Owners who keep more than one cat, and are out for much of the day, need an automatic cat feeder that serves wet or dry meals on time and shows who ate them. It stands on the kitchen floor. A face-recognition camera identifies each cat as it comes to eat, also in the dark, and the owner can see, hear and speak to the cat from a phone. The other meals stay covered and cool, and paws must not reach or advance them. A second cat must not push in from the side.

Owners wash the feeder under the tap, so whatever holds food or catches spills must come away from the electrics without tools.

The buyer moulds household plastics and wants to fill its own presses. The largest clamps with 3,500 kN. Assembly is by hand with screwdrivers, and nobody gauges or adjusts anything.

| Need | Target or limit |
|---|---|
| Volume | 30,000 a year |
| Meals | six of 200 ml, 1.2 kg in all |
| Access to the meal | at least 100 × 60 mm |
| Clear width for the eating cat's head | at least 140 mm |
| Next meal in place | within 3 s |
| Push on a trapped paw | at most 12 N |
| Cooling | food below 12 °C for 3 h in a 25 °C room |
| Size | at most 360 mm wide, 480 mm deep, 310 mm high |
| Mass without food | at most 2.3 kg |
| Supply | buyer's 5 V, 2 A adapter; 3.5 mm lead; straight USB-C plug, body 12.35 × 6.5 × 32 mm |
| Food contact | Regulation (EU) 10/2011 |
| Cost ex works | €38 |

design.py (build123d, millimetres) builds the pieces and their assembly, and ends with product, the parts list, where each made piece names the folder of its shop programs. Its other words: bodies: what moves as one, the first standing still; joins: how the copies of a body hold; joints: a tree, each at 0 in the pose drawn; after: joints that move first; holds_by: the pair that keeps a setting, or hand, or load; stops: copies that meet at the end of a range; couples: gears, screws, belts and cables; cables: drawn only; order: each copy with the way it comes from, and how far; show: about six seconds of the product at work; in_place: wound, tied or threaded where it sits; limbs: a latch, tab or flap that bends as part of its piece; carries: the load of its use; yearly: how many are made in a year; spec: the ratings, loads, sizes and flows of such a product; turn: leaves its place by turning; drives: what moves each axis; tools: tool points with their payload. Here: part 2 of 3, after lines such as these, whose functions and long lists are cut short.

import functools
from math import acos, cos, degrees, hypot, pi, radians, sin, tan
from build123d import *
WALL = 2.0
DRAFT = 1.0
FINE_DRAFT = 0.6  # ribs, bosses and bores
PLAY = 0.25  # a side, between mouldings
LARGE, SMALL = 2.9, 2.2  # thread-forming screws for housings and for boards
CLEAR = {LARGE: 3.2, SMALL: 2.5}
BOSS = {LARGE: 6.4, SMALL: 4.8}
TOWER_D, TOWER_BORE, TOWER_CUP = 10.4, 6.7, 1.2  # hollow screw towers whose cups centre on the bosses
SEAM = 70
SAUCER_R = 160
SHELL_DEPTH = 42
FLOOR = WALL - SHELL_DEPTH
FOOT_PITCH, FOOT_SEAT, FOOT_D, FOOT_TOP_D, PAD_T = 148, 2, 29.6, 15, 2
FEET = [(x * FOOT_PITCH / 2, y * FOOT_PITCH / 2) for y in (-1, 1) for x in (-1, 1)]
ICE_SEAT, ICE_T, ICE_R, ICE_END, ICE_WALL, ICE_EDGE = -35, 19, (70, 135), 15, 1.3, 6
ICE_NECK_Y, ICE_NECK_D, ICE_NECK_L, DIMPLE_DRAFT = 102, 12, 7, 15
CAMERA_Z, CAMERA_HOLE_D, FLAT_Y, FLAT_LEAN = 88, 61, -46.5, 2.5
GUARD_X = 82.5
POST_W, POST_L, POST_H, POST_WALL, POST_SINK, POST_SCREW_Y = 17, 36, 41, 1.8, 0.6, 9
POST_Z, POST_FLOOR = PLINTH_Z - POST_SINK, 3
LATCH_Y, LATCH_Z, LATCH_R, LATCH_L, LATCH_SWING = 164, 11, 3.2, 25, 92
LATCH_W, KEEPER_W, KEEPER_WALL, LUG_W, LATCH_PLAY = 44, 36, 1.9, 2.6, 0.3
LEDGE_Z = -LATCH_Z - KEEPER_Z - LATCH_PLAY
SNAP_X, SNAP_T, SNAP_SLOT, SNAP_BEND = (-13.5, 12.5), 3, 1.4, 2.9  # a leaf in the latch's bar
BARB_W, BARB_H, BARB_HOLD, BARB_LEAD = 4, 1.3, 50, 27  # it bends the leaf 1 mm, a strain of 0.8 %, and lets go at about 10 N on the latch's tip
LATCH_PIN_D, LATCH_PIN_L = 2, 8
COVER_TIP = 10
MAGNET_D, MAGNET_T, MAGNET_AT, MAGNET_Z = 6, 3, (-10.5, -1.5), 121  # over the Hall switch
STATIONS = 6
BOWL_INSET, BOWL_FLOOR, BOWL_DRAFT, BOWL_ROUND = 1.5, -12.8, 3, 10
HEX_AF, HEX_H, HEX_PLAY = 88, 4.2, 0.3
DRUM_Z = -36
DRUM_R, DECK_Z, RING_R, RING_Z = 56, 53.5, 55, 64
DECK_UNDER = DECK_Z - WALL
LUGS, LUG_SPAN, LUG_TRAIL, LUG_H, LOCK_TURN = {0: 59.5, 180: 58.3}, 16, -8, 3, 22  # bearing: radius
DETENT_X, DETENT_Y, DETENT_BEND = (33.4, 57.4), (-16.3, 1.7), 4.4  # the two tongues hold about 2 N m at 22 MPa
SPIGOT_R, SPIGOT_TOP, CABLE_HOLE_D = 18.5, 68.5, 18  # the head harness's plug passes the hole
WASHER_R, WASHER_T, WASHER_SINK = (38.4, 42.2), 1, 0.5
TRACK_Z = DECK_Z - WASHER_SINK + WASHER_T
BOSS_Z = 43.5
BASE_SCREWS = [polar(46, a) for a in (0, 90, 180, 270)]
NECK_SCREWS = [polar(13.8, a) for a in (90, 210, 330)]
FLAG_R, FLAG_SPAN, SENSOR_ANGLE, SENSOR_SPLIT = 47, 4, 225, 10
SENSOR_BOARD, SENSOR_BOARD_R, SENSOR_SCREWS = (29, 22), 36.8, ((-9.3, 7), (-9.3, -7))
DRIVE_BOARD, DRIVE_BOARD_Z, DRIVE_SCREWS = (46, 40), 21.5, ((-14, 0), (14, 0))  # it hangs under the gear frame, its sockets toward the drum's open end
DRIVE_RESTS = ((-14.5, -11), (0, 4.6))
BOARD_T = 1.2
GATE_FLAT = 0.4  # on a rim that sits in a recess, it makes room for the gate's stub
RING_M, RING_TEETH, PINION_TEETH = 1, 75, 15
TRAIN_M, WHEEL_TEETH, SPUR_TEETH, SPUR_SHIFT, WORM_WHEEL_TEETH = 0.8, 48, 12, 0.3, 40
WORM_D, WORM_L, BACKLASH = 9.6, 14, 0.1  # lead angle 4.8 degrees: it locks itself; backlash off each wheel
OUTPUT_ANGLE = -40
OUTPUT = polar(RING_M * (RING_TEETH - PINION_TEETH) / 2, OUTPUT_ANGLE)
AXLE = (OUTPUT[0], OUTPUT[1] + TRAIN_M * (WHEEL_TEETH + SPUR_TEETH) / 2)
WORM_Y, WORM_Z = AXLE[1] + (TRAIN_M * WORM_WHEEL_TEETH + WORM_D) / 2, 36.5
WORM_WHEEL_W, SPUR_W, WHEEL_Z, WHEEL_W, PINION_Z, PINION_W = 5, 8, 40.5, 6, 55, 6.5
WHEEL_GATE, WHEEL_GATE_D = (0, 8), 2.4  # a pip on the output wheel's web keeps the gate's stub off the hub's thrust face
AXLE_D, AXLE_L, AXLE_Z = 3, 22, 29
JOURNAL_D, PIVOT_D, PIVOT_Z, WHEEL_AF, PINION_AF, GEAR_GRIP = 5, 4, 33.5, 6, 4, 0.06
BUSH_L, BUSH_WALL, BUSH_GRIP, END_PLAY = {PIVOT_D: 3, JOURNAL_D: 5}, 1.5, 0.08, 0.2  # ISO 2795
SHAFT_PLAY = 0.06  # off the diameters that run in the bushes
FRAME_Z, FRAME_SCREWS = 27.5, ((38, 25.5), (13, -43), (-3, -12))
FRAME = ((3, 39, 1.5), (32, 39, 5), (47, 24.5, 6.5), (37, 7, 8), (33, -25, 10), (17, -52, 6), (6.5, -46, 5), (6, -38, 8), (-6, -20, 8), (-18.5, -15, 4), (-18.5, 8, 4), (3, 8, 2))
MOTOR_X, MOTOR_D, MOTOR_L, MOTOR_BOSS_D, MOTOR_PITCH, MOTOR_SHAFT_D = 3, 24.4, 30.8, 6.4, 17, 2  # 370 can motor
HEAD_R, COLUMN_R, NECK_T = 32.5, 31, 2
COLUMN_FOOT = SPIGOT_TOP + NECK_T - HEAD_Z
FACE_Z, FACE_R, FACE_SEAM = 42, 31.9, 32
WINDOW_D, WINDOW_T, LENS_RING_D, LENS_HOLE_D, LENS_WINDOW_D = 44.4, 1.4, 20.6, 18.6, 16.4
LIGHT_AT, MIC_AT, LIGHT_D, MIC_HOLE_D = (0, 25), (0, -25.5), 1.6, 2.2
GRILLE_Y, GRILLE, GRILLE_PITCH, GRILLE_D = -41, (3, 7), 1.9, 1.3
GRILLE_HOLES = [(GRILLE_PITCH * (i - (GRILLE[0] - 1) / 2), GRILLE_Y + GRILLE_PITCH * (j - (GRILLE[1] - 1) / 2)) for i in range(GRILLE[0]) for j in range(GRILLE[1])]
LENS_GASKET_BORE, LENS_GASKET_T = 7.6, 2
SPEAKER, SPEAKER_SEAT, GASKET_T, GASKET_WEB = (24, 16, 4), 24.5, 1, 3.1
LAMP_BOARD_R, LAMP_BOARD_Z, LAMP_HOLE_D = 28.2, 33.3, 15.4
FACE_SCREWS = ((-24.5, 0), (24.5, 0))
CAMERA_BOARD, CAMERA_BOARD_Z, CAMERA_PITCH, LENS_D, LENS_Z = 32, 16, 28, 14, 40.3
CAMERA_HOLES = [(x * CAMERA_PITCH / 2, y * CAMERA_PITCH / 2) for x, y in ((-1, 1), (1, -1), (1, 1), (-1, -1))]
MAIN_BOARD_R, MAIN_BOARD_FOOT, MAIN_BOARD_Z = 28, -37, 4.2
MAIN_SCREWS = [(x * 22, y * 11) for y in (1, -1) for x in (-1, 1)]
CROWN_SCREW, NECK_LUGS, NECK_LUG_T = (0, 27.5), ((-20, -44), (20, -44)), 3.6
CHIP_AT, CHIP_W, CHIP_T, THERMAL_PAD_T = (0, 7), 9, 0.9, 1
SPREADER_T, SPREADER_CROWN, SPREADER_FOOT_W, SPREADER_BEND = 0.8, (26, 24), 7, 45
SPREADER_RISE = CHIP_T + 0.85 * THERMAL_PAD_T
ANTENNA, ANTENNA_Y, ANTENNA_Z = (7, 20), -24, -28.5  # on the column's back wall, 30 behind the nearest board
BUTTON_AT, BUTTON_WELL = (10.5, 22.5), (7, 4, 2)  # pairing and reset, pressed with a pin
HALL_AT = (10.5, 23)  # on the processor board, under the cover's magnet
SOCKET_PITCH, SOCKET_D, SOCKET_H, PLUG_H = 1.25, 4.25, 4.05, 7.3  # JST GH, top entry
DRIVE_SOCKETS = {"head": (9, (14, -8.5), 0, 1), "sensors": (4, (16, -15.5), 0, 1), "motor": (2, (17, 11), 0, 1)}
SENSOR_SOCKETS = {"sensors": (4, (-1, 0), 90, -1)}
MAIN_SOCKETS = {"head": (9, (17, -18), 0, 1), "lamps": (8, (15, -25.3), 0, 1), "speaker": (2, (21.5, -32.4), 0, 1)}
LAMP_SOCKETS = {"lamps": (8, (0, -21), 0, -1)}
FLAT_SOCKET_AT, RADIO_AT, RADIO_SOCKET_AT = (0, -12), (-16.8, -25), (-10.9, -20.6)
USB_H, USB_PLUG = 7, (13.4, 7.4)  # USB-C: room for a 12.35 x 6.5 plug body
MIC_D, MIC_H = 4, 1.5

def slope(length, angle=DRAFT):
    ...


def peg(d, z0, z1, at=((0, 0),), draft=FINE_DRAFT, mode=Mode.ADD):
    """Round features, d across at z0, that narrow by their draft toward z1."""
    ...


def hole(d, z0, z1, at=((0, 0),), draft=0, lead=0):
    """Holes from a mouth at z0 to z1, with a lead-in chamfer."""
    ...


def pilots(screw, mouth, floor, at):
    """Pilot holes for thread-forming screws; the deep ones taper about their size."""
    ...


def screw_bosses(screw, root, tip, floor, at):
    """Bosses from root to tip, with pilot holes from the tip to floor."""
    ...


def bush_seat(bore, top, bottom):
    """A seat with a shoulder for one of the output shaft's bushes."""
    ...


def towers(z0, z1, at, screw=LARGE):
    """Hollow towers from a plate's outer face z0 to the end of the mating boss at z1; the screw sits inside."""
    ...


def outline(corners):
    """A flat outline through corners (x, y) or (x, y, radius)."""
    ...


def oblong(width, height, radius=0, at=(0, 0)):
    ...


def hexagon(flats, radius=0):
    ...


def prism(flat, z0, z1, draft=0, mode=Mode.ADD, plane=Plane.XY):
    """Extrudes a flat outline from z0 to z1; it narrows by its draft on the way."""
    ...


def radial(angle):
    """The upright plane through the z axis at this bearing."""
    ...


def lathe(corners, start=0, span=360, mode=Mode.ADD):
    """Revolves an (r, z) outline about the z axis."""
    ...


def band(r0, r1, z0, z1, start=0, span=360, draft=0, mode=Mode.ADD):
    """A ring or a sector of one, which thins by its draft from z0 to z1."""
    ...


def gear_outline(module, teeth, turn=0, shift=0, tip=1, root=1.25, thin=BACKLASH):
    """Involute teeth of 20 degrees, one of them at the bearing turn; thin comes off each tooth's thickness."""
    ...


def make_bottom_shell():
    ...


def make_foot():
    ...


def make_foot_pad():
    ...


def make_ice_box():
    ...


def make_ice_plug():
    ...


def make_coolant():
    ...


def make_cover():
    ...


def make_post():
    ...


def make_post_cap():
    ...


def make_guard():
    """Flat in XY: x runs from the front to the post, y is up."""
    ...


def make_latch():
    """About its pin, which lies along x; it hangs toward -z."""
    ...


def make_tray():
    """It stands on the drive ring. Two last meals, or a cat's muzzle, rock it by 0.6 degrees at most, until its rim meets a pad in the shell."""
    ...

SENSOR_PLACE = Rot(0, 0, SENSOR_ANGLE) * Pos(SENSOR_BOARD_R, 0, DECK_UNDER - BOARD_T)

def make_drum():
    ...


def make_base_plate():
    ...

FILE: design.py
def make_gear_frame():
    top, wheel_under = FRAME_Z + WALL, WORM_Z - WORM_WHEEL_W / 2
    wall = ((WORM_Y - 13, FRAME_Z), (WORM_Y + 13, FRAME_Z), (WORM_Y + 12.7, WORM_Z + 5, 2), (WORM_Y + MOTOR_BOSS_D / 2 + 0.6, WORM_Z + 5), (WORM_Y + MOTOR_BOSS_D / 2, WORM_Z - 3.2, 3.1),
            (WORM_Y - MOTOR_BOSS_D / 2, WORM_Z - 3.2, 3.1), (WORM_Y - MOTOR_BOSS_D / 2 - 0.6, WORM_Z + 5), (WORM_Y - 12.7, WORM_Z + 5, 2))
    with BuildPart() as frame:
        prism(outline(FRAME), FRAME_Z, top, DRAFT)
        prism(outline(wall), MOTOR_X, MOTOR_X + WALL, plane=Plane.YZ)
        lean = slope(WORM_Z + 5 - top, FINE_DRAFT)
        prism(outline(((MOTOR_X + WALL, top), (MOTOR_X + WALL + 1, top), (MOTOR_X + WALL + 1, WORM_Z + 6), (MOTOR_X + WALL - lean, WORM_Z + 6))), -WORM_Y - 14, 14 - WORM_Y, mode=Mode.SUBTRACT, plane=Plane.XZ)
        with Locations(Plane.YZ):
            hole(3.4, MOTOR_X, MOTOR_X + WALL, [(WORM_Y + way * MOTOR_PITCH / 2, WORM_Z) for way in (-1, 1)])
        prism(oblong(1.6, 19, at=(MOTOR_X + 0.9, WORM_Y - 22)), top, WORM_Z + 3, FINE_DRAFT)  # keeps the head harness off the worm wheel
        towers(FRAME_Z, BOSS_Z, FRAME_SCREWS)
        screw_bosses(SMALL, FRAME_Z, DRIVE_BOARD_Z, FRAME_Z + 0.6, DRIVE_SCREWS)
        peg(2.6, FRAME_Z, DRIVE_BOARD_Z, DRIVE_RESTS)
        peg(AXLE_D + 4, top, wheel_under - 0.2, [AXLE])
        hole(AXLE_D - 0.04, wheel_under - 0.2, AXLE_Z, [AXLE], lead=0.3)
        peg(PIVOT_D + 2 * (BUSH_WALL + WALL), top, WHEEL_Z - END_PLAY, [OUTPUT])
        bush_seat(PIVOT_D, WHEEL_Z - END_PLAY, FRAME_Z)
    return frame.part


def make_worm():
    """Single start, right hand, along z about its middle."""
    lead, outer, root = pi * TRAIN_M, WORM_D / 2 + TRAIN_M, WORM_D / 2 - 1.25 * TRAIN_M
    half = lambda r: lead / 4 + BACKLASH / 2 + (r - WORM_D / 2) * tan(radians(20))
    groove = radial(0) * outline(((root, -half(root)), (outer + 0.2, -half(outer + 0.2)), (outer + 0.2, half(outer + 0.2)), (root, half(root))))
    turn = Solid.sweep(groove.face(), Wire([Edge.make_helix(lead, lead, WORM_D / 2)]), is_frenet=True)
    with BuildPart() as worm:
        end = WORM_L / 2
        lathe(((0, -end), (root - 0.2, -end), (outer, 2.8 - end), (outer, end - 2.8), (root - 0.2, end), (0, end)), 90)
        for k in range(-4, 4):
            add(Pos(0, 0, k * lead) * turn, mode=Mode.SUBTRACT)
        hole(MOTOR_SHAFT_D - 0.08, -WORM_L / 2, WORM_L / 2, lead=0.3)
    return worm.part


def make_worm_wheel():
    rim = TRAIN_M * (WORM_WHEEL_TEETH / 2 - 1.25) - 1.8
    with BuildPart() as wheel:
        prism(gear_outline(TRAIN_M, WORM_WHEEL_TEETH, 90 + 180 / WORM_WHEEL_TEETH), 0, WORM_WHEEL_W)
        band(AXLE_D / 2 + 2, rim, 0, WORM_WHEEL_W - WALL, draft=DRAFT, mode=Mode.SUBTRACT)
        prism(gear_outline(TRAIN_M, SPUR_TEETH, -90, SPUR_SHIFT), WORM_WHEEL_W, WORM_WHEEL_W + SPUR_W)
        hole(AXLE_D + 0.15, 0, WORM_WHEEL_W + SPUR_W, lead=0.3)
    return wheel.part


def make_output_wheel():
    rim = TRAIN_M * (WHEEL_TEETH / 2 - 1.25 - SPUR_SHIFT) - 2
    with BuildPart() as wheel:
        prism(gear_outline(TRAIN_M, WHEEL_TEETH, 90 + 180 / WHEEL_TEETH, -SPUR_SHIFT), 0, WHEEL_W)
        for face, web in ((0, WALL), (WHEEL_W, WHEEL_W - WALL)):
            band(WHEEL_AF / 2 + 2.4, rim, face, web, draft=DRAFT, mode=Mode.SUBTRACT)
        peg(WHEEL_GATE_D, WHEEL_W - WALL, WHEEL_W, [WHEEL_GATE])
        prism(hexagon(WHEEL_AF - GEAR_GRIP), 0, WHEEL_W, mode=Mode.SUBTRACT)
    return wheel.part


def make_output_shaft():
    """From its lower end, with a hexagon for the wheel and another for the pinion."""
    wheel, pinion = WHEEL_Z - PIVOT_Z, PINION_Z - PIVOT_Z
    with BuildPart() as shaft:
        peg(PIVOT_D - SHAFT_PLAY, 0, wheel, draft=0)
        chamfer(shaft.edges().sort_by(Axis.Z)[0], 0.4)
        prism(hexagon(WHEEL_AF, 0.5), wheel, wheel + WHEEL_W)
        peg(JOURNAL_D - SHAFT_PLAY, wheel + WHEEL_W, pinion, draft=0)
        prism(hexagon(PINION_AF, 0.5), pinion, pinion + PINION_W)
    return shaft.part


def make_pinion():
    with BuildPart() as pinion:
        prism(gear_outline(RING_M, PINION_TEETH, OUTPUT_ANGLE, thin=1.5 * BACKLASH), 0, PINION_W)
        band(3.7, 4.9, PINION_W, PINION_W - 3, draft=DRAFT, mode=Mode.SUBTRACT)
        prism(hexagon(PINION_AF - GEAR_GRIP), 0, PINION_W, mode=Mode.SUBTRACT)
    return pinion.part


def make_drive_ring():
    """From the face that runs on the thrust washer."""
    plate, top, pitch = RING_Z - TRACK_Z, RING_Z + HEX_H - TRACK_Z, RING_M * RING_TEETH / 2
    teeth = PINION_Z + PINION_W + 0.3 - TRACK_Z
    with BuildPart() as ring:
        lathe(((RING_R, 0), (RING_R - 0.2, plate, 1.5), (0, plate), (0, plate - WALL), (RING_R - 1.95, plate - WALL, 0.5), (RING_R - 1.8, 0)))
        prism(hexagon(HEX_AF, 4), plate, top, DRAFT)
        chamfer(ring.faces().sort_by(Axis.Z)[-1].edges(), 0.8)
        prism(hexagon(HEX_AF - 2 * WALL, 2), plate - WALL, top - WALL, DRAFT, Mode.SUBTRACT)
        # Internal gear, hub and position flags
        peg(2 * pitch + 6, 0, top - WALL, draft=-FINE_DRAFT)
        prism(gear_outline(RING_M, RING_TEETH, OUTPUT_ANGLE, tip=1.25, root=0.7, thin=-1.5 * BACKLASH), 0, teeth, mode=Mode.SUBTRACT)
        hole(2 * pitch - 1.8, teeth, top - WALL, draft=DRAFT)
        peg(2 * SPIGOT_R + 4, 0.6, top - WALL, draft=-FINE_DRAFT)
        hole(2 * (SPIGOT_R + PLAY), 0.6, top, draft=FINE_DRAFT, lead=0.4)
        for k in range(STATIONS):
            span = FLAG_SPAN + SENSOR_SPLIT * (k == 0)  # the home flag darkens both sensors
            start = SENSOR_ANGLE + 360 * k / STATIONS - (SENSOR_SPLIT + FLAG_SPAN) / 2
            band(FLAG_R - 0.7, FLAG_R + 0.7, plate - WALL, 0.5, start, span, FINE_DRAFT)
    return ring.part


def make_thrust_washer():
    with BuildPart() as washer:
        band(*WASHER_R, 0, WASHER_T)
    return washer.part


def make_neck():
    eye = NECK_LUGS[0][1] - COLUMN_FOOT + NECK_T
    with BuildPart() as neck:
        peg(2 * HEAD_R, 0, NECK_T, draft=DRAFT)
        fillet(neck.edges().sort_by(Axis.Z)[-1], 0.8)
        band(COLUMN_R - WALL - 1.6, COLUMN_R - WALL - 0.1, NECK_T, NECK_T + 2.5, draft=3)
        for angle in (90, 210, 330):  # pilots that enter the post between its bosses
            band(SPIGOT_R - 3.2, SPIGOT_R - 1.85, 0, -2, angle + 16, 88, 3)
        lugs = [oblong(9, NECK_LUG_T + 2 * slope(eye - NECK_T, FINE_DRAFT), at=(x, 0)) for x, _ in NECK_LUGS]
        for lug in lugs:
            prism(lug, NECK_T, eye + 4.5, FINE_DRAFT)
        for x, _ in NECK_LUGS:  # gussets: the lugs carry the twist that locks the controller
            for way in (-1, 1):
                prism(oblong(1.8, 14, at=(x + way * 3.2, 0)), NECK_T, eye - 4.9, DRAFT)
        with Locations(Plane.XZ):
            hole(CLEAR[LARGE], -2, 2, [(x, eye) for x, _ in NECK_LUGS])
        hole(CLEAR[LARGE], 0, NECK_T, NECK_SCREWS)
        hole(CABLE_HOLE_D, NECK_T, 0, lead=0.5)
    return neck.part


# ---------------------------------------------------------------- camera head
@functools.cache
def head_body(way, inset=0):
    """The front (1) or rear (-1) half of column and head, less inset."""
    foot = Plane((0, COLUMN_FOOT, 0), (1, 0, 0), (0, cos(radians(FINE_DRAFT)), -way * sin(radians(FINE_DRAFT))))
    with BuildPart() as body:
        with Locations(Plane.XZ):
            peg(2 * (COLUMN_R - inset), 0, 2 - COLUMN_FOOT, draft=0)
        if way > 0:
            peg(2 * (HEAD_R - inset), 0, FACE_SEAM - inset, draft=DRAFT)
        else:
            Sphere(HEAD_R - inset, rotation=(0, 0, 90))
        split(bisect_by=Plane.XY, keep=Keep.TOP if way > 0 else Keep.BOTTOM)
        if not inset:
            split(bisect_by=foot)
    return body.part


def make_head_front():
    bulkhead, lug, camera = FACE_SEAM - WALL, NECK_LUG_T / 2, CAMERA_BOARD_Z + BOARD_T
    with BuildPart() as inside:
        peg(BOSS[LARGE], lug, COLUMN_R, NECK_LUGS, -FINE_DRAFT)
        peg(BOSS[LARGE] + 0.6, 0, bulkhead + 1, [CROWN_SCREW], -FINE_DRAFT)
        peg(BOSS[LARGE], MAIN_BOARD_Z, bulkhead + 1, MAIN_SCREWS, -FINE_DRAFT)
        peg(BOSS[SMALL] - 0.4, camera, bulkhead + 1, CAMERA_HOLES, -FINE_DRAFT)
        prism(oblong(SPEAKER[0] + 2.8, SPEAKER[1] + 2.8, 2, (0, GRILLE_Y)), SPEAKER_SEAT - 3, COLUMN_R, -FINE_DRAFT)
        prism(oblong(SPEAKER[0] + 0.4, SPEAKER[1] + 0.4, 1, (0, GRILLE_Y)), SPEAKER_SEAT - 3, SPEAKER_SEAT, mode=Mode.SUBTRACT)
        prism(oblong(SPEAKER[0] - 3, SPEAKER[1] - 2.4, 1, (0, GRILLE_Y)), SPEAKER_SEAT, COLUMN_R, FINE_DRAFT, Mode.SUBTRACT)
        add(head_body(1, WALL / 4), mode=Mode.INTERSECT)
    with BuildPart() as front:
        add(head_body(1))
        add(head_body(1, WALL), mode=Mode.SUBTRACT)
        add(inside.part)
        hole(GRILLE_D, COLUMN_R + 0.5, SPEAKER_SEAT, GRILLE_HOLES)
        # Seats, cores and pilot holes
        for angle in (0, 90, 180, 270):
            band(FACE_R - WALL - 1.3, FACE_R - WALL - 0.15, FACE_SEAM, LAMP_BOARD_Z, angle + 12, 66, 3)
        peg(5.4, FACE_SEAM, LAMP_BOARD_Z, FACE_SCREWS)
        hole(CLEAR[SMALL], bulkhead, LAMP_BOARD_Z, FACE_SCREWS)
        hole(LENS_D + 6, bulkhead, FACE_SEAM)
        prism(oblong(17.5, 8, 1, LAMP_SOCKETS["lamps"][1]), bulkhead, FACE_SEAM, mode=Mode.SUBTRACT)
        hole(4, FACE_SEAM, 12.5, [*MAIN_SCREWS, CROWN_SCREW], FINE_DRAFT)
        pilots(SMALL, MAIN_BOARD_Z, 11, MAIN_SCREWS)
        pilots(SMALL, camera, bulkhead, CAMERA_HOLES)
        pilots(LARGE, 0, 11, [CROWN_SCREW])
        pilots(LARGE, lug, 19, NECK_LUGS)
    return front.part


def make_head_rear():
    seats = ((NECK_LUGS, -NECK_LUG_T / 2), ([CROWN_SCREW], 0))
    with BuildPart() as inside:
        for at, end in seats:
            peg(TOWER_D - 1.4, end, -HEAD_R, at, -FINE_DRAFT)
        peg(BUTTON_WELL[0], -0.5, -HEAD_R, [BUTTON_AT], -FINE_DRAFT)
        prism(oblong(ANTENNA[0] + 2, ANTENNA[1] + 2, 1, (0, ANTENNA_Y)), ANTENNA_Z, -HEAD_R)
        add(head_body(-1, WALL / 4), mode=Mode.INTERSECT)
    with BuildPart() as rear:
        add(head_body(-1))
        add(head_body(-1, WALL), mode=Mode.SUBTRACT)
        add(inside.part)
        for at, end in seats:
            hole(6, end - WALL, -HEAD_R, at, -FINE_DRAFT)
            hole(CLEAR[LARGE], end, end - WALL, at)
        hole(BUTTON_WELL[1], -0.5 - WALL, -HEAD_R, [BUTTON_AT], -FINE_DRAFT)
        hole(BUTTON_WELL[2], -0.5, -0.5 - WALL, [BUTTON_AT])
        for x in range(-8, 9, 4):  # air outlets behind the heat spreader
            prism(oblong(1.6, 14, 0.7, (x, 4)), -HEAD_R, -24, -DRAFT, Mode.SUBTRACT)
    return rear.part


def make_camera_face():
    """From its seam with the head."""
    front, window, board = FACE_Z - FACE_SEAM, WINDOW_D / 2 + 0.1, LAMP_BOARD_Z + BOARD_T - FACE_SEAM
    ledge, inside = front - WINDOW_T, front - WALL
    with BuildPart() as face:
        lathe(((FACE_R, 0), (FACE_R - 0.2, front, 2.5), (window, front), (window, ledge), (window - 2.2, ledge), (window - 2.2, ledge - 1.3), (window + 0.3, ledge - 1.3), (window + 0.7, inside),
               (FACE_R - WALL - 0.15, inside, 0.8), (FACE_R - WALL, 0)))
        screw_bosses(SMALL, inside, board, inside + 0.4, FACE_SCREWS)
        hole(LIGHT_D, front, inside, [LIGHT_AT])
        hole(MIC_HOLE_D, front, inside, [MIC_AT], lead=0.3)
    return face.part


def make_infrared_window():
    with BuildPart() as window:
        lathe(((LENS_HOLE_D / 2 + 0.05, 0), (WINDOW_D / 2, 0), (WINDOW_D / 2, WINDOW_T, 0.5), (LENS_HOLE_D / 2 + 0.05, WINDOW_T)))
    return window.part


def make_lens_ring():
    """From the camera face's front; its sleeve screens the lens from the infrared lamps."""
    end, bore = LAMP_BOARD_Z + BOARD_T + 0.2 - FACE_Z, LENS_D / 2 + 0.3
    with BuildPart() as ring:
        lathe(((LENS_RING_D / 2, 0), (LENS_RING_D / 2, 1, 0.6), (LENS_WINDOW_D / 2 + 0.15, 1), (LENS_WINDOW_D / 2 + 0.15, -0.3), (bore, -0.3), (bore + 0.1, end + 0.4), (bore + 0.5, end),
               (LENS_HOLE_D / 2 - 0.1, end), (LENS_HOLE_D / 2, 0)))
    return ring.part


def make_lens_window():
    with BuildPart() as window:
        peg(LENS_WINDOW_D, 0, 1.2, draft=0)
        prism(oblong(2 * GATE_FLAT, LENS_WINDOW_D, at=(LENS_WINDOW_D / 2, 0)), 0, 1.2, mode=Mode.SUBTRACT)
    return window.part


def make_lens_gasket():
    with BuildPart() as gasket:
        band(LENS_GASKET_BORE / 2, LENS_D / 2, 0, LENS_GASKET_T)
    return gasket.part


def make_light_pipe():
    with BuildPart() as pipe:  # from its shoulder behind the face
        peg(LIGHT_D - 0.06, 0, WALL - 0.1, draft=0)
        peg(3, 0, -4, draft=DRAFT)
    return pipe.part


def make_microphone_boot():
    bore, height = 0.94 * MIC_D / 2, FACE_Z - WALL - LAMP_BOARD_Z - BOARD_T + 0.7
    with BuildPart() as boot:
        lathe(((bore, 0), (MIC_D / 2 + 1, 0), (MIC_D / 2 + 0.9, MIC_H + 1), (2.1, height - 2), (2, height), (0.9, height), (1, MIC_H), (bore, MIC_H)))
    return boot.part


def make_speaker_gasket():
    with BuildPart() as gasket:  # adhesive on both faces: it seals by its bond
        prism(oblong(*SPEAKER[:2], 1), 0, GASKET_T)
        prism(oblong(SPEAKER[0] - 2 * GASKET_WEB, SPEAKER[1] - 2 * GASKET_WEB, 1), 0, GASKET_T, mode=Mode.SUBTRACT)
    return gasket.part


def make_thermal_pad():
    with BuildPart() as pad:
        prism(oblong(CHIP_W, CHIP_W, 0.5), 0, THERMAL_PAD_T)
    return pad.part


def spreader_joggle():
    """Where the crown's flat ends, the straight between the two bends, and where the foot's flat begins."""
    middle, angle, start = 1.5 * SPREADER_T, radians(SPREADER_BEND), SPREADER_CROWN[0] / 2 + 1.5
    straight = (SPREADER_RISE - 2 * middle * (1 - cos(angle))) / sin(angle)
    return start, straight, start + 2 * middle * sin(angle) + straight * cos(angle)


def spreader_plan(stretch=0):
    """Seen from above; stretch lengthens the feet for the flat blank."""
    x, (y0, y1) = SPREADER_CROWN[0] / 2, [CHIP_AT[1] + way * SPREADER_CROWN[1] / 2 for way in (-1, 1)]
    end, (f0, f1) = MAIN_SCREWS[1][0] + 3.5 + stretch, [MAIN_SCREWS[1][1] + way * SPREADER_FOOT_W / 2 for way in (-1, 1)]
    right = [(x, y0, 2), (x, f0, 0.5), (end, f0, 2), (end, f1, 2), (x, f1, 0.5), (x, y1, 2)]
    return right + [(-x, y, r) for x, y, r in right[::-1]]


def make_heat_spreader():
    t, (start, _, end) = SPREADER_T, spreader_joggle()
    inner, outer = (r * tan(radians(SPREADER_BEND / 2)) for r in (t, 2 * t))
    under = [(start + inner, SPREADER_RISE, t), (end - outer, 0, 2 * t), (30, 0)]
    over = [(30, t), (end - inner, t, t), (start + outer, SPREADER_RISE + t, 2 * t)]
    with BuildPart() as spreader:
        prism(outline(under + over + [(-c[0], *c[1:]) for c in (under + over)[::-1]]), -30, 30, plane=Plane.XZ)
        prism(outline(spreader_plan()), -1, 5, mode=Mode.INTERSECT)
        hole(CLEAR[SMALL], 0, t, MAIN_SCREWS[:2])
    return spreader.part


# ---------------------------------------------------------------- circuit boards, bare
def make_drive_board():
    with BuildPart() as board:
        prism(oblong(*DRIVE_BOARD, 2), 0, BOARD_T)
        hole(CLEAR[SMALL], 0, BOARD_T, DRIVE_SCREWS)
    return board.part


def make_sensor_board():
    with BuildPart() as board:
        prism(oblong(*SENSOR_BOARD, 3), 0, BOARD_T)
        hole(CLEAR[SMALL], 0, BOARD_T, SENSOR_SCREWS)
    return board.part


def make_processor_board():
    with BuildPart() as board:
        with BuildSketch():
            Circle(MAIN_BOARD_R)
            add(outline(((-MAIN_BOARD_R, 0), (-MAIN_BOARD_R, MAIN_BOARD_FOOT, 2), (MAIN_BOARD_R, MAIN_BOARD_FOOT, 2), (MAIN_BOARD_R, 0))))
        extrude(amount=BOARD_T)
        hole(11, 0, BOARD_T, [CROWN_SCREW])
        hole(CLEAR[SMALL], 0, BOARD_T, MAIN_SCREWS)
    return board.part


def make_lamp_board():
    with BuildPart() as board:
        band(LAMP_HOLE_D / 2, LAMP_BOARD_R, 0, BOARD_T)
        hole(CLEAR[SMALL], 0, BOARD_T, FACE_SCREWS)
    return board.part


# ---------------------------------------------------------------- bought parts
def make_screw(d, length):
    """Pan-head screw for plastics, from the face under its head."""
    head, height = 1.9 * d, 0.83 * d
    with BuildPart() as screw:
        lathe(((0, -length), (0.1 * d, -length), (d / 2, 0.8 * d - length), (d / 2, 0), (head / 2, 0), (head / 2, 0.58 * height), (0.33 * head, height), (0, height)))
        for size in ((0.55 * head, 0.2 * d), (0.2 * d, 0.55 * head)):
            prism(oblong(*size), height, 0.45 * height, mode=Mode.SUBTRACT)
    return screw.part


def make_motor_screw():
    with BuildPart() as screw:  # ISO 7045 M3 x 4
        lathe(((0, -4), (1.15, -4), (1.5, -3.64), (1.5, 0), (2.8, 0), (2.8, 1.08), (1.6, 2.4), (0, 2.4)))
        for size in ((2.8, 0.6), (0.6, 2.8)):
            prism(oblong(*size), 2.4, 1.1, mode=Mode.SUBTRACT)
    return screw.part


def make_pin(d, length):
    with BuildPart() as pin:
        peg(d, 0, length, draft=0)
        chamfer(pin.edges().filter_by(GeomType.CIRCLE), d / 10)
    return pin.part


def make_bush(bore):
    with BuildPart() as bush:  # ISO 2795, from its upper face
        band(bore / 2, bore / 2 + BUSH_WALL, -BUSH_L[bore], 0)
        chamfer(bush.edges().filter_by(GeomType.CIRCLE), 0.2)
    return bush.part


def make_motor():
    """From its front face; two M3 holes 17 apart and a 6.4 boss."""
    with BuildPart() as motor:
        peg(MOTOR_D, 0, -MOTOR_L, draft=0)
        fillet(motor.edges().sort_by(Axis.Z)[-1], 1)
        peg(MOTOR_BOSS_D - 0.05, -MOTOR_L - 1.5, 1.7, draft=0)
        hole(MOTOR_SHAFT_D + 0.06, 1.7, -MOTOR_L)
        hole(18, -5, 4 - MOTOR_L)
        hole(3, 0, -3, [(0, way * MOTOR_PITCH / 2) for way in (-1, 1)])
        for way in (-1, 1):  # terminals
            prism(oblong(2, 0.5, at=(0, way * 9)), -MOTOR_L, -MOTOR_L - 4)
    return motor.part


def make_motor_rotor():
    with BuildPart() as rotor:
        peg(MOTOR_SHAFT_D, 0.2 - MOTOR_L, AXLE[0] + WORM_L / 2 - MOTOR_X, draft=0)
        peg(17.4, -5.2, 4.2 - MOTOR_L, draft=0)
    return rotor.part


def make_camera():
    """From the back of its board: sensor, infrared-cut switch and M12 x 0.5 lens."""
    front = LENS_Z - CAMERA_BOARD_Z
    with BuildPart() as camera:
        prism(oblong(CAMERA_BOARD, CAMERA_BOARD, 1.5), 0, BOARD_T)
        hole(2.4, 0, BOARD_T, CAMERA_HOLES)
        prism(oblong(17, 17, 1), BOARD_T, 10)
        prism(oblong(8, 6, 1, (0, -11)), BOARD_T, 8)
        prism(oblong(15, 4, at=(0, 9)), 0, -2)
        lathe(((0, 10), (6, 10), (6, front - 5), (LENS_D / 2, front - 5), (LENS_D / 2, front), (3.2, front), (2.8, front - 0.5), (1.5, front + 0.1, 3), (0, front + 0.15)))
    return camera.part


def make_speaker():
    """From its front rim: frame, magnet and dished diaphragm."""
    with BuildPart() as speaker:
        prism(oblong(*SPEAKER[:2], 2), 0, -SPEAKER[2] + 1.2)
        peg(9, 0, -SPEAKER[2], draft=0)
        prism(oblong(SPEAKER[0] - 4, SPEAKER[1] - 4, 5.5), 0, -1.6, 60, Mode.SUBTRACT)
    return speaker.part


def make_antenna():
    with BuildPart() as antenna:
        prism(oblong(*ANTENNA, 0.5), 0, 0.3)
    return antenna.part


def make_processor():
    with BuildPart() as chip:  # QFN-88, 9 x 9
        prism(oblong(CHIP_W, CHIP_W), 0, CHIP_T)
    return chip.part


def make_microphone():
    with BuildPart() as microphone:
        peg(MIC_D, 0, MIC_H, draft=0)
    return microphone.part


def make_hall_switch():
    with BuildPart() as switch:  # TO-92S, upright on its board, with its face toward the magnet
        prism(oblong(4.1, 1.6), 0, 3.2)
    return switch.part


def make_magnet():
    with BuildPart() as magnet:
        peg(MAGNET_D, 0, MAGNET_T, draft=0)
    return magnet.part


def make_slot_sensor():
    with BuildPart() as sensor:
        prism(oblong(6.4, 4.2), 0, 5.4)
        prism(oblong(3, 5), 5.4, 2, mode=Mode.SUBTRACT)
    return sensor.part


def make_usb_socket():
    with BuildPart() as socket:  # USB Type-C receptacle, mouth 8.34 x 2.56, 6.2 deep
        prism(oblong(8.94, 3.16, 1.5), 0, USB_H)
        prism(oblong(8.34, 2.56, 1.2), USB_H, USB_H - 6.2, mode=Mode.SUBTRACT)
        prism(oblong(6.69, 0.7), 0, USB_H - 1.7)
    return socket.part


def plug_outline(ways, grip=0):
    """Its clipped corners key it."""
    x, y = SOCKET_PITCH * (ways - 1) / 2 + 1.5, SOCKET_D / 2 - 0.7 + grip
    return outline(((-x, -y), (x, -y), (x, y - 0.7), (x - 0.7, y), (0.7 - x, y), (-x, y - 0.7)))


def make_socket(ways):
    with BuildPart() as socket:
        prism(oblong(SOCKET_PITCH * (ways - 1) + 4.5, SOCKET_D), 0, SOCKET_H)
        prism(plug_outline(ways), SOCKET_H, 1, mode=Mode.SUBTRACT)
    return socket.part


def make_plug(ways):
    with BuildPart() as plug:
        prism(plug_outline(ways, 0.02), 1, SOCKET_H + 0.2)
        prism(oblong(SOCKET_PITCH * (ways - 1) + 3.75, SOCKET_D - 0.2), SOCKET_H + 0.2, PLUG_H)
    return plug.part


# ---------------------------------------------------------------- places
SAUCER = Pos(0, 0, SEAM)
DRUM = Pos(0, 0, SEAM + DRUM_Z)
HEAD = Pos(0, 0, SEAM + CAMERA_Z) * Rot(90, 0, 0)
FLIP, ALONG_X = Rot(0, 180, 0), Rot(0, 90, 0)
ICE = [SAUCER * Rot(0, 0, turn) * Pos(0, 0, ICE_SEAT + ICE_T / 2) for turn in (0, 180)]
MOTOR = DRUM * Pos(MOTOR_X, WORM_Y, WORM_Z) * ALONG_X
DRIVE = DRUM * Pos(0, 0, DRIVE_BOARD_Z) * FLIP
SENSORS = DRUM * SENSOR_PLACE
MAIN = HEAD * Pos(0, 0, MAIN_BOARD_Z) * FLIP
LAMPS = HEAD * Pos(0, 0, LAMP_BOARD_Z)
SLOT_SENSORS = [Rot(0, 0, way * SENSOR_SPLIT / 2) * Pos(FLAG_R, 0, 0) for way in (-1, 1)]  # about the drum's axis
HARNESS = [(name, key, ways, place * Pos(*at, BOARD_T * (side > 0)) * Rot(0, 90 - 90 * side, turn))
           for name, place, board in (("Drive board-1", DRIVE, DRIVE_SOCKETS), ("Sensor board-1", SENSORS, SENSOR_SOCKETS), ("Processor board-1", MAIN, MAIN_SOCKETS), ("Lamp board-1", LAMPS, LAMP_SOCKETS))
           for key, (ways, at, turn, side) in board.items()]
SOCKETS = {(name, key): (f"{ways} way-{sum(other[2] == ways for other in HARNESS[:k + 1])}", place) for k, (name, key, ways, place) in enumerate(HARNESS)}

if __name__ == "__main__":
    foot, pad, ice_box, ice_plug, coolant = make_foot(), make_foot_pad(), make_ice_box(), make_ice_plug(), make_coolant()
    post, cap, guard, slot_sensor, motor_screw = make_post(), make_post_cap(), make_guard(), make_slot_sensor(), make_motor_screw()
    screw, long_screw, board_screw, face_screw = make_screw(LARGE, 9.5), make_screw(LARGE, 13), make_screw(SMALL, 6.5), make_screw(SMALL, 9.5)
    socket, plug = ({ways: make(ways) for ways in (2, 4, 8, 9)} for make in (make_socket, make_plug))
    sides, latch_pin = (-GUARD_X, GUARD_X), make_pin(LATCH_PIN_D, LATCH_PIN_L)
    assembly = Compound(children=[
        SAUCER * make_bottom_shell(),  # Bottom shell-1
        *[Pos(x, y, PAD_T) * foot for x, y in FEET],  # Foot
        *[Pos(x, y, 0) * pad for x, y in FEET],  # Foot pad
        *[place * ice_box for place in ICE],  # Ice box
        *[place * Pos(ICE_END - ICE_NECK_L, ICE_NECK_Y, 0) * ALONG_X * ice_plug for place in ICE],  # Ice plug
        *[place * coolant for place in ICE],  # Coolant
        SAUCER * make_tray(),  # Tray-1
        SAUCER * make_cover(),  # Cover-1
        SAUCER * Pos(*MAGNET_AT, MAGNET_Z) * make_magnet(),  # Magnet-1
        *[SAUCER * Pos(x, 0, POST_Z) * post for x in sides],  # Post
        *[SAUCER * Pos(x, 0, POST_Z + POST_H - WALL) * cap for x in sides],  # Post cap
        *[SAUCER * Location(Plane.YZ.offset(x)) * guard for x in sides],  # Guard
        SAUCER * Pos(0, LATCH_Y, LATCH_Z) * make_latch(),  # Latch-1
        *[SAUCER * Pos(x, LATCH_Y, LATCH_Z) * ALONG_X * latch_pin for x in (-LATCH_W / 2, LATCH_W / 2 - LATCH_PIN_L)],  # Latch pin
        DRUM * make_drum(),  # Drum-1
        DRUM * make_base_plate(),  # Base plate-1
        DRUM * make_gear_frame(),  # Gear frame-1
        MOTOR * make_motor(),  # Motor-1
        MOTOR * make_motor_rotor(),  # Motor rotor-1
        *[MOTOR * Pos(0, way * MOTOR_PITCH / 2, WALL) * motor_screw for way in (-1, 1)],  # Motor screw
        MOTOR * Pos(0, 0, AXLE[0] - MOTOR_X) * Rot(0, 0, 90) * make_worm(),  # Worm-1
        DRUM * Pos(*AXLE, AXLE_Z) * make_pin(AXLE_D, AXLE_L),  # Axle-1
        DRUM * Pos(*AXLE, WORM_Z - WORM_WHEEL_W / 2) * make_worm_wheel(),  # Worm wheel-1
        DRUM * Pos(*OUTPUT, PIVOT_Z) * make_output_shaft(),  # Output shaft-1
        DRUM * Pos(*OUTPUT, WHEEL_Z - END_PLAY) * make_bush(PIVOT_D),  # Frame bush-1
        DRUM * Pos(*OUTPUT, PINION_Z - END_PLAY) * make_bush(JOURNAL_D),  # Deck bush-1
        DRUM * Pos(*OUTPUT, WHEEL_Z) * make_output_wheel(),  # Output wheel-1
        DRUM * Pos(*OUTPUT, PINION_Z) * make_pinion(),  # Pinion-1
        DRUM * Pos(0, 0, TRACK_Z - WASHER_T) * make_thrust_washer(),  # Thrust washer-1
        DRUM * Pos(0, 0, TRACK_Z) * make_drive_ring(),  # Drive ring-1
        DRUM * Pos(0, 0, SPIGOT_TOP) * make_neck(),  # Neck-1
        DRIVE * make_drive_board(),  # Drive board-1
        DRIVE * Pos(0, 0, BOARD_T) * make_usb_socket(),  # USB socket-1
        SENSORS * make_sensor_board(),  # Sensor board-1
        *[DRUM * Rot(0, 0, SENSOR_ANGLE) * Pos(0, 0, DECK_UNDER) * place * slot_sensor for place in SLOT_SENSORS],  # Slot sensor
        HEAD * make_head_front(),  # Head front-1
        HEAD * make_head_rear(),  # Head rear-1
        HEAD * Pos(0, 0, FACE_SEAM) * make_camera_face(),  # Camera face-1
        HEAD * Pos(0, 0, FACE_Z - WINDOW_T) * make_infrared_window(),  # Infrared window-1
        HEAD * Pos(0, 0, FACE_Z) * make_lens_ring(),  # Lens ring-1
        HEAD * Pos(0, 0, FACE_Z - 0.3) * make_lens_window(),  # Lens window-1
        HEAD * Pos(0, 0, FACE_Z - 0.3 - LENS_GASKET_T) * make_lens_gasket(),  # Lens gasket-1
        HEAD * Pos(*LIGHT_AT, FACE_Z - WALL) * make_light_pipe(),  # Light pipe-1
        LAMPS * make_lamp_board(),  # Lamp board-1
        LAMPS * Pos(*MIC_AT, BOARD_T) * make_microphone(),  # Microphone-1
        LAMPS * Pos(*MIC_AT, BOARD_T) * make_microphone_boot(),  # Microphone boot-1
        HEAD * Pos(0, 0, CAMERA_BOARD_Z) * make_camera(),  # Camera module-1
        HEAD * Pos(0, GRILLE_Y, SPEAKER_SEAT - GASKET_T) * make_speaker_gasket(),  # Speaker gasket-1
        HEAD * Pos(0, GRILLE_Y, SPEAKER_SEAT - GASKET_T) * make_speaker(),  # Speaker-1
        HEAD * Pos(0, ANTENNA_Y, ANTENNA_Z) * make_antenna(),  # Antenna-1
        MAIN * make_processor_board(),  # Processor board-1
        MAIN * Pos(*CHIP_AT, BOARD_T) * make_processor(),  # Processor-1
        MAIN * Pos(*HALL_AT, BOARD_T) * make_hall_switch(),  # Hall switch-1
        MAIN * Pos(*CHIP_AT, BOARD_T + SPREADER_RISE - THERMAL_PAD_T) * make_thermal_pad(),  # Thermal pad-1
        MAIN * Pos(0, 0, BOARD_T) * make_heat_spreader(),  # Heat spreader-1
        *[place * socket[2] for *_, ways, place in HARNESS if ways == 2],  # Socket 2 way
        *[place * socket[4] for *_, ways, place in HARNESS if ways == 4],  # Socket 4 way
        *[place * socket[8] for *_, ways, place in HARNESS if ways == 8],  # Socket 8 way
        *[place * socket[9] for *_, ways, place in HARNESS if ways == 9],  # Socket 9 way
        *[place * plug[2] for *_, ways, place in HARNESS if ways == 2],  # Plug 2 way
        *[place * plug[4] for *_, ways, place in HARNESS if ways == 4],  # Plug 4 way
        *[place * plug[8] for *_, ways, place in HARNESS if ways == 8],  # Plug 8 way
        *[place * plug[9] for *_, ways, place in HARNESS if ways == 9],  # Plug 9 way
        *[DRUM * Pos(*at, BOSS_Z - WALL) * FLIP * screw for at in (*FRAME_SCREWS, *BASE_SCREWS)],  # Housing screw
        *[DRUM * Pos(*at, SPIGOT_TOP + NECK_T) * screw for at in NECK_SCREWS],  # Housing screw
        HEAD * Pos(*CROWN_SCREW, -WALL) * FLIP * screw,  # Housing screw
        *[SAUCER * Pos(x, y, POST_Z + POST_FLOOR) * screw for x in sides for y in (-POST_SCREW_Y, POST_SCREW_Y)],  # Housing screw
        *[HEAD * Pos(*at, -NECK_LUG_T / 2 - WALL) * FLIP * long_screw for at in NECK_LUGS],  # Column screw
        *[HEAD * Pos(*at, FACE_SEAM - WALL) * FLIP * face_screw for at in FACE_SCREWS],  # Face screw
        *[DRIVE * Pos(*at, BOARD_T) * board_screw for at in DRIVE_SCREWS],  # Board screw
        *[SENSORS * Pos(*at) * FLIP * board_screw for at in SENSOR_SCREWS],  # Board screw
        *[HEAD * Pos(*at, CAMERA_BOARD_Z) * FLIP * board_screw for at in CAMERA_HOLES[:2]],  # Board screw
        *[MAIN * Pos(x, y, BOARD_T + SPREADER_T * (y > 0)) * board_screw for x, y in MAIN_SCREWS],  # Board screw
    ])


# ---------------------------------------------------------------- the product
def copies(name, first, last):
    return [f"{name}-{k}" for k in range(first, last + 1)]


def point(place, *at):
    return [round(v, 3) for v in (place * Pos(*at)).position]


def pin_offsets(ways):
    """Along a socket's own x, from pin 1 on; each core joins pins of the same number."""
    return [SOCKET_PITCH * (k - (ways - 1) / 2) for k in range(ways)]


def through(place, at, way):
    """A point of a cable in the controller, with its direction."""
    return ["controller", point(place, *at), [round(b - a, 3) for a, b in zip(point(place, 0, 0, 0), point(place, *way))]]


def at_plug(board, key, way, x=0):
    """Where a harness leaves (1) or enters (-1) its plug."""
    return through(SOCKETS[board, key][1], (x, 0, PLUG_H), (0, 0, way))


def put(names, way, travel, **more):
    return {"put": [names] if isinstance(names, str) else names, "from": way, "travel": travel, **more}


def made(name, material, finish):
    return {name: {"folder": name.lower().replace(" ", "_"), "material": material, "finish": finish}}


def bought(name, what, finish, material, grams, **more):
    return {name: {"bought": what, "finish": finish, "material": material, "grams": grams, **more}}


def sockets_on(board, kind="Socket", keys=None):
    return [f"{kind} {copy}" for (name, key), (copy, _) in SOCKETS.items() if name == board and key in (keys or (key,))]


UP, DOWN, FRONT, REAR, RIGHT, LEFT = [0, 0, 1], [0, 0, -1], [0, -1, 0], [0, 1, 0], [1, 0, 0], [-1, 0, 0]
WHITE, GREY, IVORY = "#f1f2f4 plastic", "#b3b7bf plastic", "#ece8dc plastic"
CORES = ("red", "black", "yellow", "orange", "green", "blue", "white", "grey")
MOTOR_NAME = "DC motor RF-370, 5 V 0.3 A, 4400 rpm, 2 mN m, knurled 2 x 27 shaft"
HEAD_PARTS = ["Head front-1", "Head rear-1", "Camera face-1", "Infrared window-1", "Lens ring-1", "Lens window-1", "Lens gasket-1", "Light pipe-1", "Lamp board-1", "Microphone-1", "Microphone boot-1",
              "Camera module-1", "Speaker gasket-1", "Speaker-1", "Antenna-1", "Processor board-1", "Processor-1", "Hall switch-1", "Thermal pad-1", "Heat spreader-1", "Column screw-1", "Column screw-2", "Face screw-1", "Face screw-2"]
DRUM_PARTS = ["Drum-1", "Base plate-1", "Gear frame-1", "Motor-1", "Motor screw-1", "Motor screw-2", "Axle-1", "Frame bush-1", "Deck bush-1", "Thrust washer-1", "Neck-1", "Drive board-1", "USB socket-1", "Sensor board-1", "Slot sensor-1", "Slot sensor-2"]

product = {
    "name": "Carousel cat feeder with face-recognition camera",
    "yearly": 30000,
    "pieces": {
        **made("Bottom shell", "ABS", WHITE), **made("Cover", "ABS", WHITE), **made("Tray", "ABS", GREY),
        **made("Foot", "ABS", WHITE), **made("Foot pad", "silicone", "#8a8d92 rubber"),
        **made("Ice box", "HDPE", "#dfe9f2 plastic"), **made("Ice plug", "HDPE", "#dfe9f2 plastic"),
        **made("Post", "ABS", WHITE), **made("Post cap", "ABS", WHITE), **made("Guard", "PC", "#b4c1cf clear plastic"), **made("Latch", "acetal (POM)", WHITE),
        **made("Drum", "ABS", WHITE), **made("Base plate", "ABS", WHITE), **made("Gear frame", "ABS", "dark grey plastic"), **made("Neck", "ABS", WHITE),
        **made("Worm", "acetal (POM)", WHITE), **made("Worm wheel", "PA6", IVORY), **made("Output wheel", "acetal (POM)", WHITE), **made("Pinion", "PA6", IVORY),
        **made("Output shaft", "stainless steel 304", "stainless steel"), **made("Thrust washer", "PET", IVORY),
        **made("Drive ring", "acetal (POM)", "dark grey plastic"),  # carbon pigment makes its flags opaque to infrared
        **made("Head front", "ABS", WHITE), **made("Head rear", "ABS", WHITE), **made("Camera face", "ABS", WHITE),
        **made("Infrared window", "PC", "#e4e6e6 plastic"), **made("Lens ring", "ABS", "black plastic"), **made("Lens window", "acrylic", "#3c3e42 clear plastic"), **made("Light pipe", "PC", "#55585c clear plastic"),
        **made("Lens gasket", "foam", "black rubber"), **made("Speaker gasket", "foam", "black rubber"), **made("Microphone boot", "silicone", "black rubber"),
        **made("Heat spreader", "aluminium 5052-H32", "aluminium"),
        **made("Drive board", "FR4", "green plastic"), **made("Sensor board", "FR4", "green plastic"), **made("Processor board", "FR4", "green plastic"), **made("Lamp board", "FR4", "white plastic"),
        **bought("Coolant", "freezer gel", "#6fa8dc plastic", "silicone gel", 215),
        **bought("Motor", MOTOR_NAME, "zinc steel", "steel", 34, threads=[{"male": False, "d": 3, "pitch": 0.5, "from": [0, way * MOTOR_PITCH / 2, 0], "to": [0, way * MOTOR_PITCH / 2, -3]} for way in (-1, 1)]),
        **bought("Motor rotor", MOTOR_NAME, "steel", "steel", 17),
        **bought("Camera module", "camera module 2K 3.3 V, 32 x 32, M12 lens with infrared-cut switch and its driver", "black plastic", "plastic", 12),
        **bought("Speaker", "speaker 24 x 16, 8 ohm 1 W", "black plastic", "plastic", 3),
        **bought("Antenna", "self-adhesive foil antenna 2.4 GHz with 80 mm U.FL lead", "black plastic", "plastic", 0.2),
        **bought("Processor", "Rockchip RV1103 camera processor with neural unit, memory and audio codec, QFN-88 9 x 9, 1 W", "black plastic", "plastic", 0.3),
        **bought("Thermal pad", "self-adhesive thermal pad 9 x 9 x 1, 3 W/mK", "#7f9cc0 rubber", "acrylic rubber", 0.2),
        **bought("Microphone", "electret microphone 4 x 1.5", "aluminium", "aluminium", 0.1),
        **bought("Hall switch", "Hall switch TO-92S, 3.3 V, closes at 5 mT at most", "black plastic", "plastic", 0.1),
        **bought("Magnet", "neodymium magnet N35, 6 x 3, epoxy-coated, magnetised through its thickness", "black plastic", "steel", 0.6),
        **bought("Slot sensor", "slotted optical sensor EE-SX1106", "black plastic", "plastic", 0.2),
        **bought("USB socket", "USB-C socket, upright, 5 V 3 A", "stainless steel", "steel", 0.6),
        **{f"{kind} {ways} way": {"bought": f"JST GH {kind.lower()}, {ways} way, 1 A", "finish": IVORY, "material": "PA6", "grams": 0.05 * ways} for kind in ("Socket", "Plug") for ways in (2, 4, 8, 9)},
        **bought("Frame bush", "oiled sintered bronze bush 4 x 7 x 3", "bronze", "bronze", 0.5),
        **bought("Deck bush", "oiled sintered bronze bush 5 x 8 x 5", "bronze", "bronze", 1),
        **bought("Latch pin", f"half-length grooved pin ISO 8741 {LATCH_PIN_D} x {LATCH_PIN_L}, stainless", "stainless steel", "stainless steel 304", 0.2),
        "Axle": {"bought": f"ISO2338 {AXLE_D}x{AXLE_L}"},
        "Motor screw": {"bought": "ISO7045 M3x4"},  # the motor takes 2 mm of thread at most; locked by a dry nylon patch, which is left out
        "Housing screw": {"bought": "TAPPING 2.9x9.5", "finish": "stainless steel"},
        "Column screw": {"bought": "TAPPING 2.9x13", "finish": "stainless steel"},
        "Face screw": {"bought": "TAPPING 2.2x9.5"},
        "Board screw": {"bought": "TAPPING 2.2x6.5"},
    },
    "bodies": {
        "base": ["Bottom shell-1"],
        "controller": [*DRUM_PARTS, *HEAD_PARTS, *copies("Housing screw", 1, 11), *copies("Board screw", 1, 10), *[f"{kind} {copy}" for copy, _ in SOCKETS.values() for kind in ("Socket", "Plug")]],
        "carousel": ["Drive ring-1", "Tray-1"],
        "output": ["Output shaft-1", "Output wheel-1", "Pinion-1"],
        "worm wheel": ["Worm wheel-1"],
        "rotor": ["Motor rotor-1", "Worm-1"],
        "cover": ["Cover-1", "Magnet-1", "Post-1", "Post-2", "Post cap-1", "Post cap-2", "Guard-1", "Guard-2", *copies("Housing screw", 12, 15)],
        "latch": ["Latch-1", "Latch pin-1", "Latch pin-2"],
    },
    "joins": [
        *[join for k in range(1, 5) for join in ([f"Foot-{k}", "Bottom shell-1", "snap"], [f"Foot pad-{k}", f"Foot-{k}", "press"])],
        *[join for k in (1, 2) for join in ([f"Ice box-{k}", "Bottom shell-1", "rests"], [f"Ice plug-{k}", f"Ice box-{k}", "weld"], [f"Coolant-{k}", f"Ice box-{k}", "rests"],
                                            [f"Post cap-{k}", f"Post-{k}", "weld"], [f"Guard-{k}", f"Post-{k}", "snap"], [f"Slot sensor-{k}", "Sensor board-1", "solder"])],
        ["Tray-1", "Drive ring-1", "rests"], ["Latch pin-1", "Latch-1", "press"], ["Latch pin-2", "Latch-1", "press"],
        ["Worm-1", "Motor rotor-1", "press"], ["Axle-1", "Gear frame-1", "press"], ["Output wheel-1", "Output shaft-1", "press"], ["Pinion-1", "Output shaft-1", "press"],
        ["Frame bush-1", "Gear frame-1", "press"], ["Deck bush-1", "Drum-1", "press"],
        ["Infrared window-1", "Camera face-1", "glue"], ["Lens ring-1", "Infrared window-1", "glue"], ["Lens window-1", "Lens ring-1", "glue"], ["Lens gasket-1", "Lens window-1", "glue"],
        ["Light pipe-1", "Camera face-1", "glue"], ["Microphone-1", "Lamp board-1", "solder"], ["Microphone boot-1", "Microphone-1", "press"],
        ["Speaker gasket-1", "Head front-1", "glue"], ["Speaker-1", "Speaker gasket-1", "glue"], ["Antenna-1", "Head rear-1", "glue"],
        ["Processor-1", "Processor board-1", "solder"], ["Hall switch-1", "Processor board-1", "solder"], ["Magnet-1", "Cover-1", "glue"], ["Thermal pad-1", "Heat spreader-1", "glue"], ["USB socket-1", "Drive board-1", "solder"],
        # The plugs latch in their sockets
        *[join for (board, _), (copy, _) in SOCKETS.items() for join in ([f"Socket {copy}", board, "solder"], [f"Plug {copy}", f"Socket {copy}", "press"])],
    ],
    "joints": [
        # Unlocked, the controller lifts out; its joint gives only the turn
        {"name": "controller lock", "type": "hinge", "on": "base", "moves": "controller", "at": point(DRUM, 0, 0, 0), "axis": UP, "range": [-LOCK_TURN, 0],
         "after": {"latch": LATCH_SWING, "cover": COVER_TIP, "click 1": DETENT_BEND, "click 2": DETENT_BEND}, "holds_by": ["Drum-1", "Bottom shell-1"]},
        {"name": "tray", "type": "hinge", "on": "controller", "moves": "carousel", "at": point(DRUM, 0, 0, RING_Z), "axis": UP},
        {"name": "output", "type": "hinge", "on": "controller", "moves": "output", "at": point(DRUM, *OUTPUT, DECK_UNDER), "axis": UP},
        {"name": "worm wheel", "type": "hinge", "on": "controller", "moves": "worm wheel", "at": point(DRUM, *AXLE, WORM_Z), "axis": UP},
        {"name": "rotor", "type": "hinge", "on": "controller", "moves": "rotor", "at": point(MOTOR, 0, 0, 0), "axis": RIGHT},
        # The cover has no pin: it tips about its hook, then slides forward and lifts off
        {"name": "cover", "type": "hinge", "on": "base", "moves": "cover", "at": [0, -SAUCER_R, SEAM], "axis": RIGHT, "range": [0, COVER_TIP], "after": {"latch": LATCH_SWING}, "holds_by": "hand"},
        {"name": "latch", "type": "hinge", "on": "cover", "moves": "latch", "at": point(SAUCER, 0, LATCH_Y, LATCH_Z), "axis": RIGHT, "range": [0, LATCH_SWING],
         "after": {"latch snap": SNAP_BEND}, "holds_by": ["Latch-1", "Bottom shell-1"]},
    ],
    "limbs": [
        *[{"name": f"click {k + 1}", "of": "Bottom shell-1", "at": point(SAUCER, way * (DETENT_X[0] + 0.3), way * sum(DETENT_Y) / 2, FLOOR - WALL / 2), "axis": [0, way, 0], "range": [0, DETENT_BEND],
           "box": [[f(way * (DETENT_X[0] + 0.3), way * (DETENT_X[1] + 0.1)), f(way * (DETENT_Y[0] - 0.2), way * (DETENT_Y[1] + 0.2)), z] for f, z in ((min, -SHELL_DEPTH - 1), (max, DRUM_Z + 2))]} for k, way in enumerate((1, -1))],
        {"name": "latch snap", "of": "Latch-1", "at": point(SAUCER, SNAP_X[0] + 0.6, LATCH_Y, LATCH_Z + LEDGE_Z - SNAP_T / 2), "axis": REAR, "range": [0, SNAP_BEND],
         "box": [[SNAP_X[0] + 0.6, -LATCH_R - 0.3, LEDGE_Z - SNAP_T - 0.3], [SNAP_X[1] + 0.3, LATCH_R + 0.3, LEDGE_Z + BARB_H + 0.3]]},
    ],
    "stops": [*[{"joint": "controller lock", "at": at, "between": ["Drum-1", "Bottom shell-1"]} for at in (-LOCK_TURN, 0)],
              {"joint": "cover", "at": 0, "between": ["Cover-1", "Bottom shell-1"]}, {"joint": "latch", "at": LATCH_SWING, "between": ["Latch-1", "Cover-1"]}],
    "couples": [
        {"follows": "output", "drive": "tray", "ratio": RING_TEETH / PINION_TEETH, "between": ["Pinion-1", "Drive ring-1"]},
        {"follows": "worm wheel", "drive": "output", "ratio": -WHEEL_TEETH / SPUR_TEETH, "between": ["Worm wheel-1", "Output wheel-1"]},
        {"follows": "rotor", "drive": "worm wheel", "ratio": WORM_WHEEL_TEETH, "between": ["Worm-1", "Worm wheel-1"]},
    ],
    # 2 mN m x 800 x 0.34 = 0.54 N m at 5.5 rpm and 0.3 A. The driver's limit of 0.39 A sets the peak: 6 N at a bowl's middle, 10 N at its inner edge.
    # The full tray asks 0.12 N m for friction, 0.06 where it leans on a pad, and 0.05 to speed up. The worm holds it against a cat that would push on to the next meal.
    # Worm, teeth, axle, the ring's hub and the thrust washer get food-grade silicone grease with PTFE; the ratings count on it.
    # It feeds clockwise, so that a jam presses the drum's lugs against their solid stops; the other way it runs at half speed, and the clicks hold it.
    "drives": [{"joint": "tray", "by": ["Motor-1", "Motor rotor-1"], "rated": 0.5, "peak": 0.7, "speed": 33}],
    "tools": [{"on": "Tray-1", "at": point(SAUCER, 0, 0, BOWL_FLOOR), "payload_kg": 1.2}],
    "carries": [{"on": ["Tray-1"], "newtons": 12}],  # six full bowls
    # Rails: 5 V 2 A from the USB-C socket through a resettable fuse on the drive board; 0.9 V 0.8 A, 1.8 V 0.2 A and 3.3 V 0.5 A, in that order, from converters on the processor board.
    # Motor: DRV8848 bridge on the drive board, by the motor leads. From 0.29 A (4.7 N at a bowl's middle) a comparator pulls the stall line, and the processor brakes and backs off.
    # At a flag's edge both inputs go high and short the motor: the rotor stops within 2 to 3 degrees of tray, in the flag's middle. There is no holding brake, fan or stop button.
    # Slot sensors: sensor harness to the drive board, then the head harness to two processor inputs. The head harness also carries 5 V and the stall line up, and the bridge's inputs down.
    # Infrared lamps, indicator and microphone, which has a return of its own: lamp harness. Speaker: amplifier on the processor board, by the speaker lead.
    # Hall switch: a gate on the processor board passes the bridge's inputs only while the switch feels the cover's magnet.
    # Camera: flat cable round the processor board's lower edge. Antenna: coaxial lead to the radio. All are plugged from the open back of the head or the open end of the drum.
    "cables": [
        *[{"d": 1.1, "finish": f"{colour} plastic", "through": [
            at_plug("Drive board-1", "motor", 1, x), through(DRUM, (-23, 12 + way, 7), (-1, 0.2, 0)), through(DRUM, (-34, 17 + 4 * way, 16), (-0.5, 0.5, 1)),
            through(DRUM, (-38.5, WORM_Y - 2 + 8 * way, 30.5), (0, 0.3, 1)), through(MOTOR, (0, 9 * way, -MOTOR_L - 4), (0, 0, 1))]} for x, way, colour in zip(pin_offsets(2), (1, -1), CORES)],
        *[{"d": 0.8, "finish": f"{colour} plastic", "through": [
            at_plug("Drive board-1", "sensors", 1, x), through(DRUM, (-20.5 - 0.7 * x, -22 + 0.6 * x, 6.5), (-0.6, -0.8, 0)), through(DRUM, (-25.5 - 0.7 * x, -28 + 0.7 * x, 16), (0, 0, 1)),
            at_plug("Sensor board-1", "sensors", -1, x)]} for x, colour in zip(pin_offsets(4), CORES)],
        {"d": 2.8, "finish": "black plastic", "through": [
            at_plug("Drive board-1", "head", 1), through(DRUM, (-23, -7, 4), (-1, 0.15, 0)), through(DRUM, (-32, -5, 14), (0, 0, 1)), through(DRUM, (-20, -2, 35), (1, 0.1, 0.6)),
            through(DRUM, (-3, 0, DECK_Z - 1), (0.2, 0, 1)), through(DRUM, (-2, 3, SPIGOT_TOP + 1), (0, 0.45, 1)), through(HEAD, (-11, -30, -16), (-0.4, 1, 0)), at_plug("Processor board-1", "head", -1)]},
        *[{"d": 0.8, "finish": f"{colour} plastic", "through": [
            at_plug("Lamp board-1", "lamps", 1, x), through(HEAD, (-6 - 0.8 * x, -31, 15), (-0.3, -1, -0.8)), through(HEAD, (-9 - 0.7 * x, -39.5, 3), (0, 0, -1)),
            through(HEAD, (-12 - 0.8 * x, -31, -9), (-0.4, 1, 0)), at_plug("Processor board-1", "lamps", -1, x)]} for x, colour in zip(pin_offsets(8), CORES)],
        *[{"d": 0.9, "finish": f"{colour} plastic", "through": [
            through(HEAD, (-9, GRILLE_Y + 2 * way, SPEAKER_SEAT - GASKET_T - SPEAKER[2] + 1.2), (0, 0, -1)), through(HEAD, (-13.8, -40 + 0.6 * way, 2), (0, 0, -1)),
            through(HEAD, (-18 - 0.5 * way, -35.5 + 0.6 * way, -8), (-1, 0.8, 0)), at_plug("Processor board-1", "speaker", -1, x)]} for x, way, colour in zip(pin_offsets(2), (-1, 1), CORES)],
        {"d": 0.3, "finish": "white plastic", "through": [
            through(HEAD, (0, 7, CAMERA_BOARD_Z - 1), (0, -1, 0)), through(HEAD, (0, -26, 8), (0, -1, -0.1)), through(MAIN, (0, MAIN_BOARD_FOOT - 3, -0.5), (0, 0, 1)),
            through(MAIN, (0, -33, BOARD_T + 2.5), (0, 1, 0)), through(MAIN, (FLAT_SOCKET_AT[0], FLAT_SOCKET_AT[1] - 4, BOARD_T + 1), (0, 1, 0))]},
        {"d": 1.1, "finish": "black plastic", "through": [
            through(HEAD, (0, ANTENNA_Y + ANTENNA[1] / 2 - 1, ANTENNA_Z + 0.9), (0.3, 1, 0.2)), through(HEAD, (13, 6, -20), (1, 0.2, 0.8)), through(HEAD, (16, -3, -6), (-0.4, -1, 0.5)),
            through(MAIN, (*RADIO_SOCKET_AT, BOARD_T + 3.2), (0, -1, -0.2))]},
    ],
    "order": [
        {"group": "motor", "steps": [{"put": ["Motor-1", "Motor rotor-1"]}, put("Worm-1", RIGHT, 20)]},
        {"group": "output", "steps": [{"put": ["Output shaft-1"]}, put("Output wheel-1", UP, 25)]},
        {"group": "gear train", "steps": [{"put": ["Gear frame-1"]}, {"put": ["@motor"], "path": [[-2.5, 0, 0], [0, 0, 30]]}, put(copies("Motor screw", 1, 2), RIGHT, 8),
                                          put(["Axle-1", "Frame bush-1"], UP, 10), put("Worm wheel-1", UP, 22), put("@output", UP, 18)]},
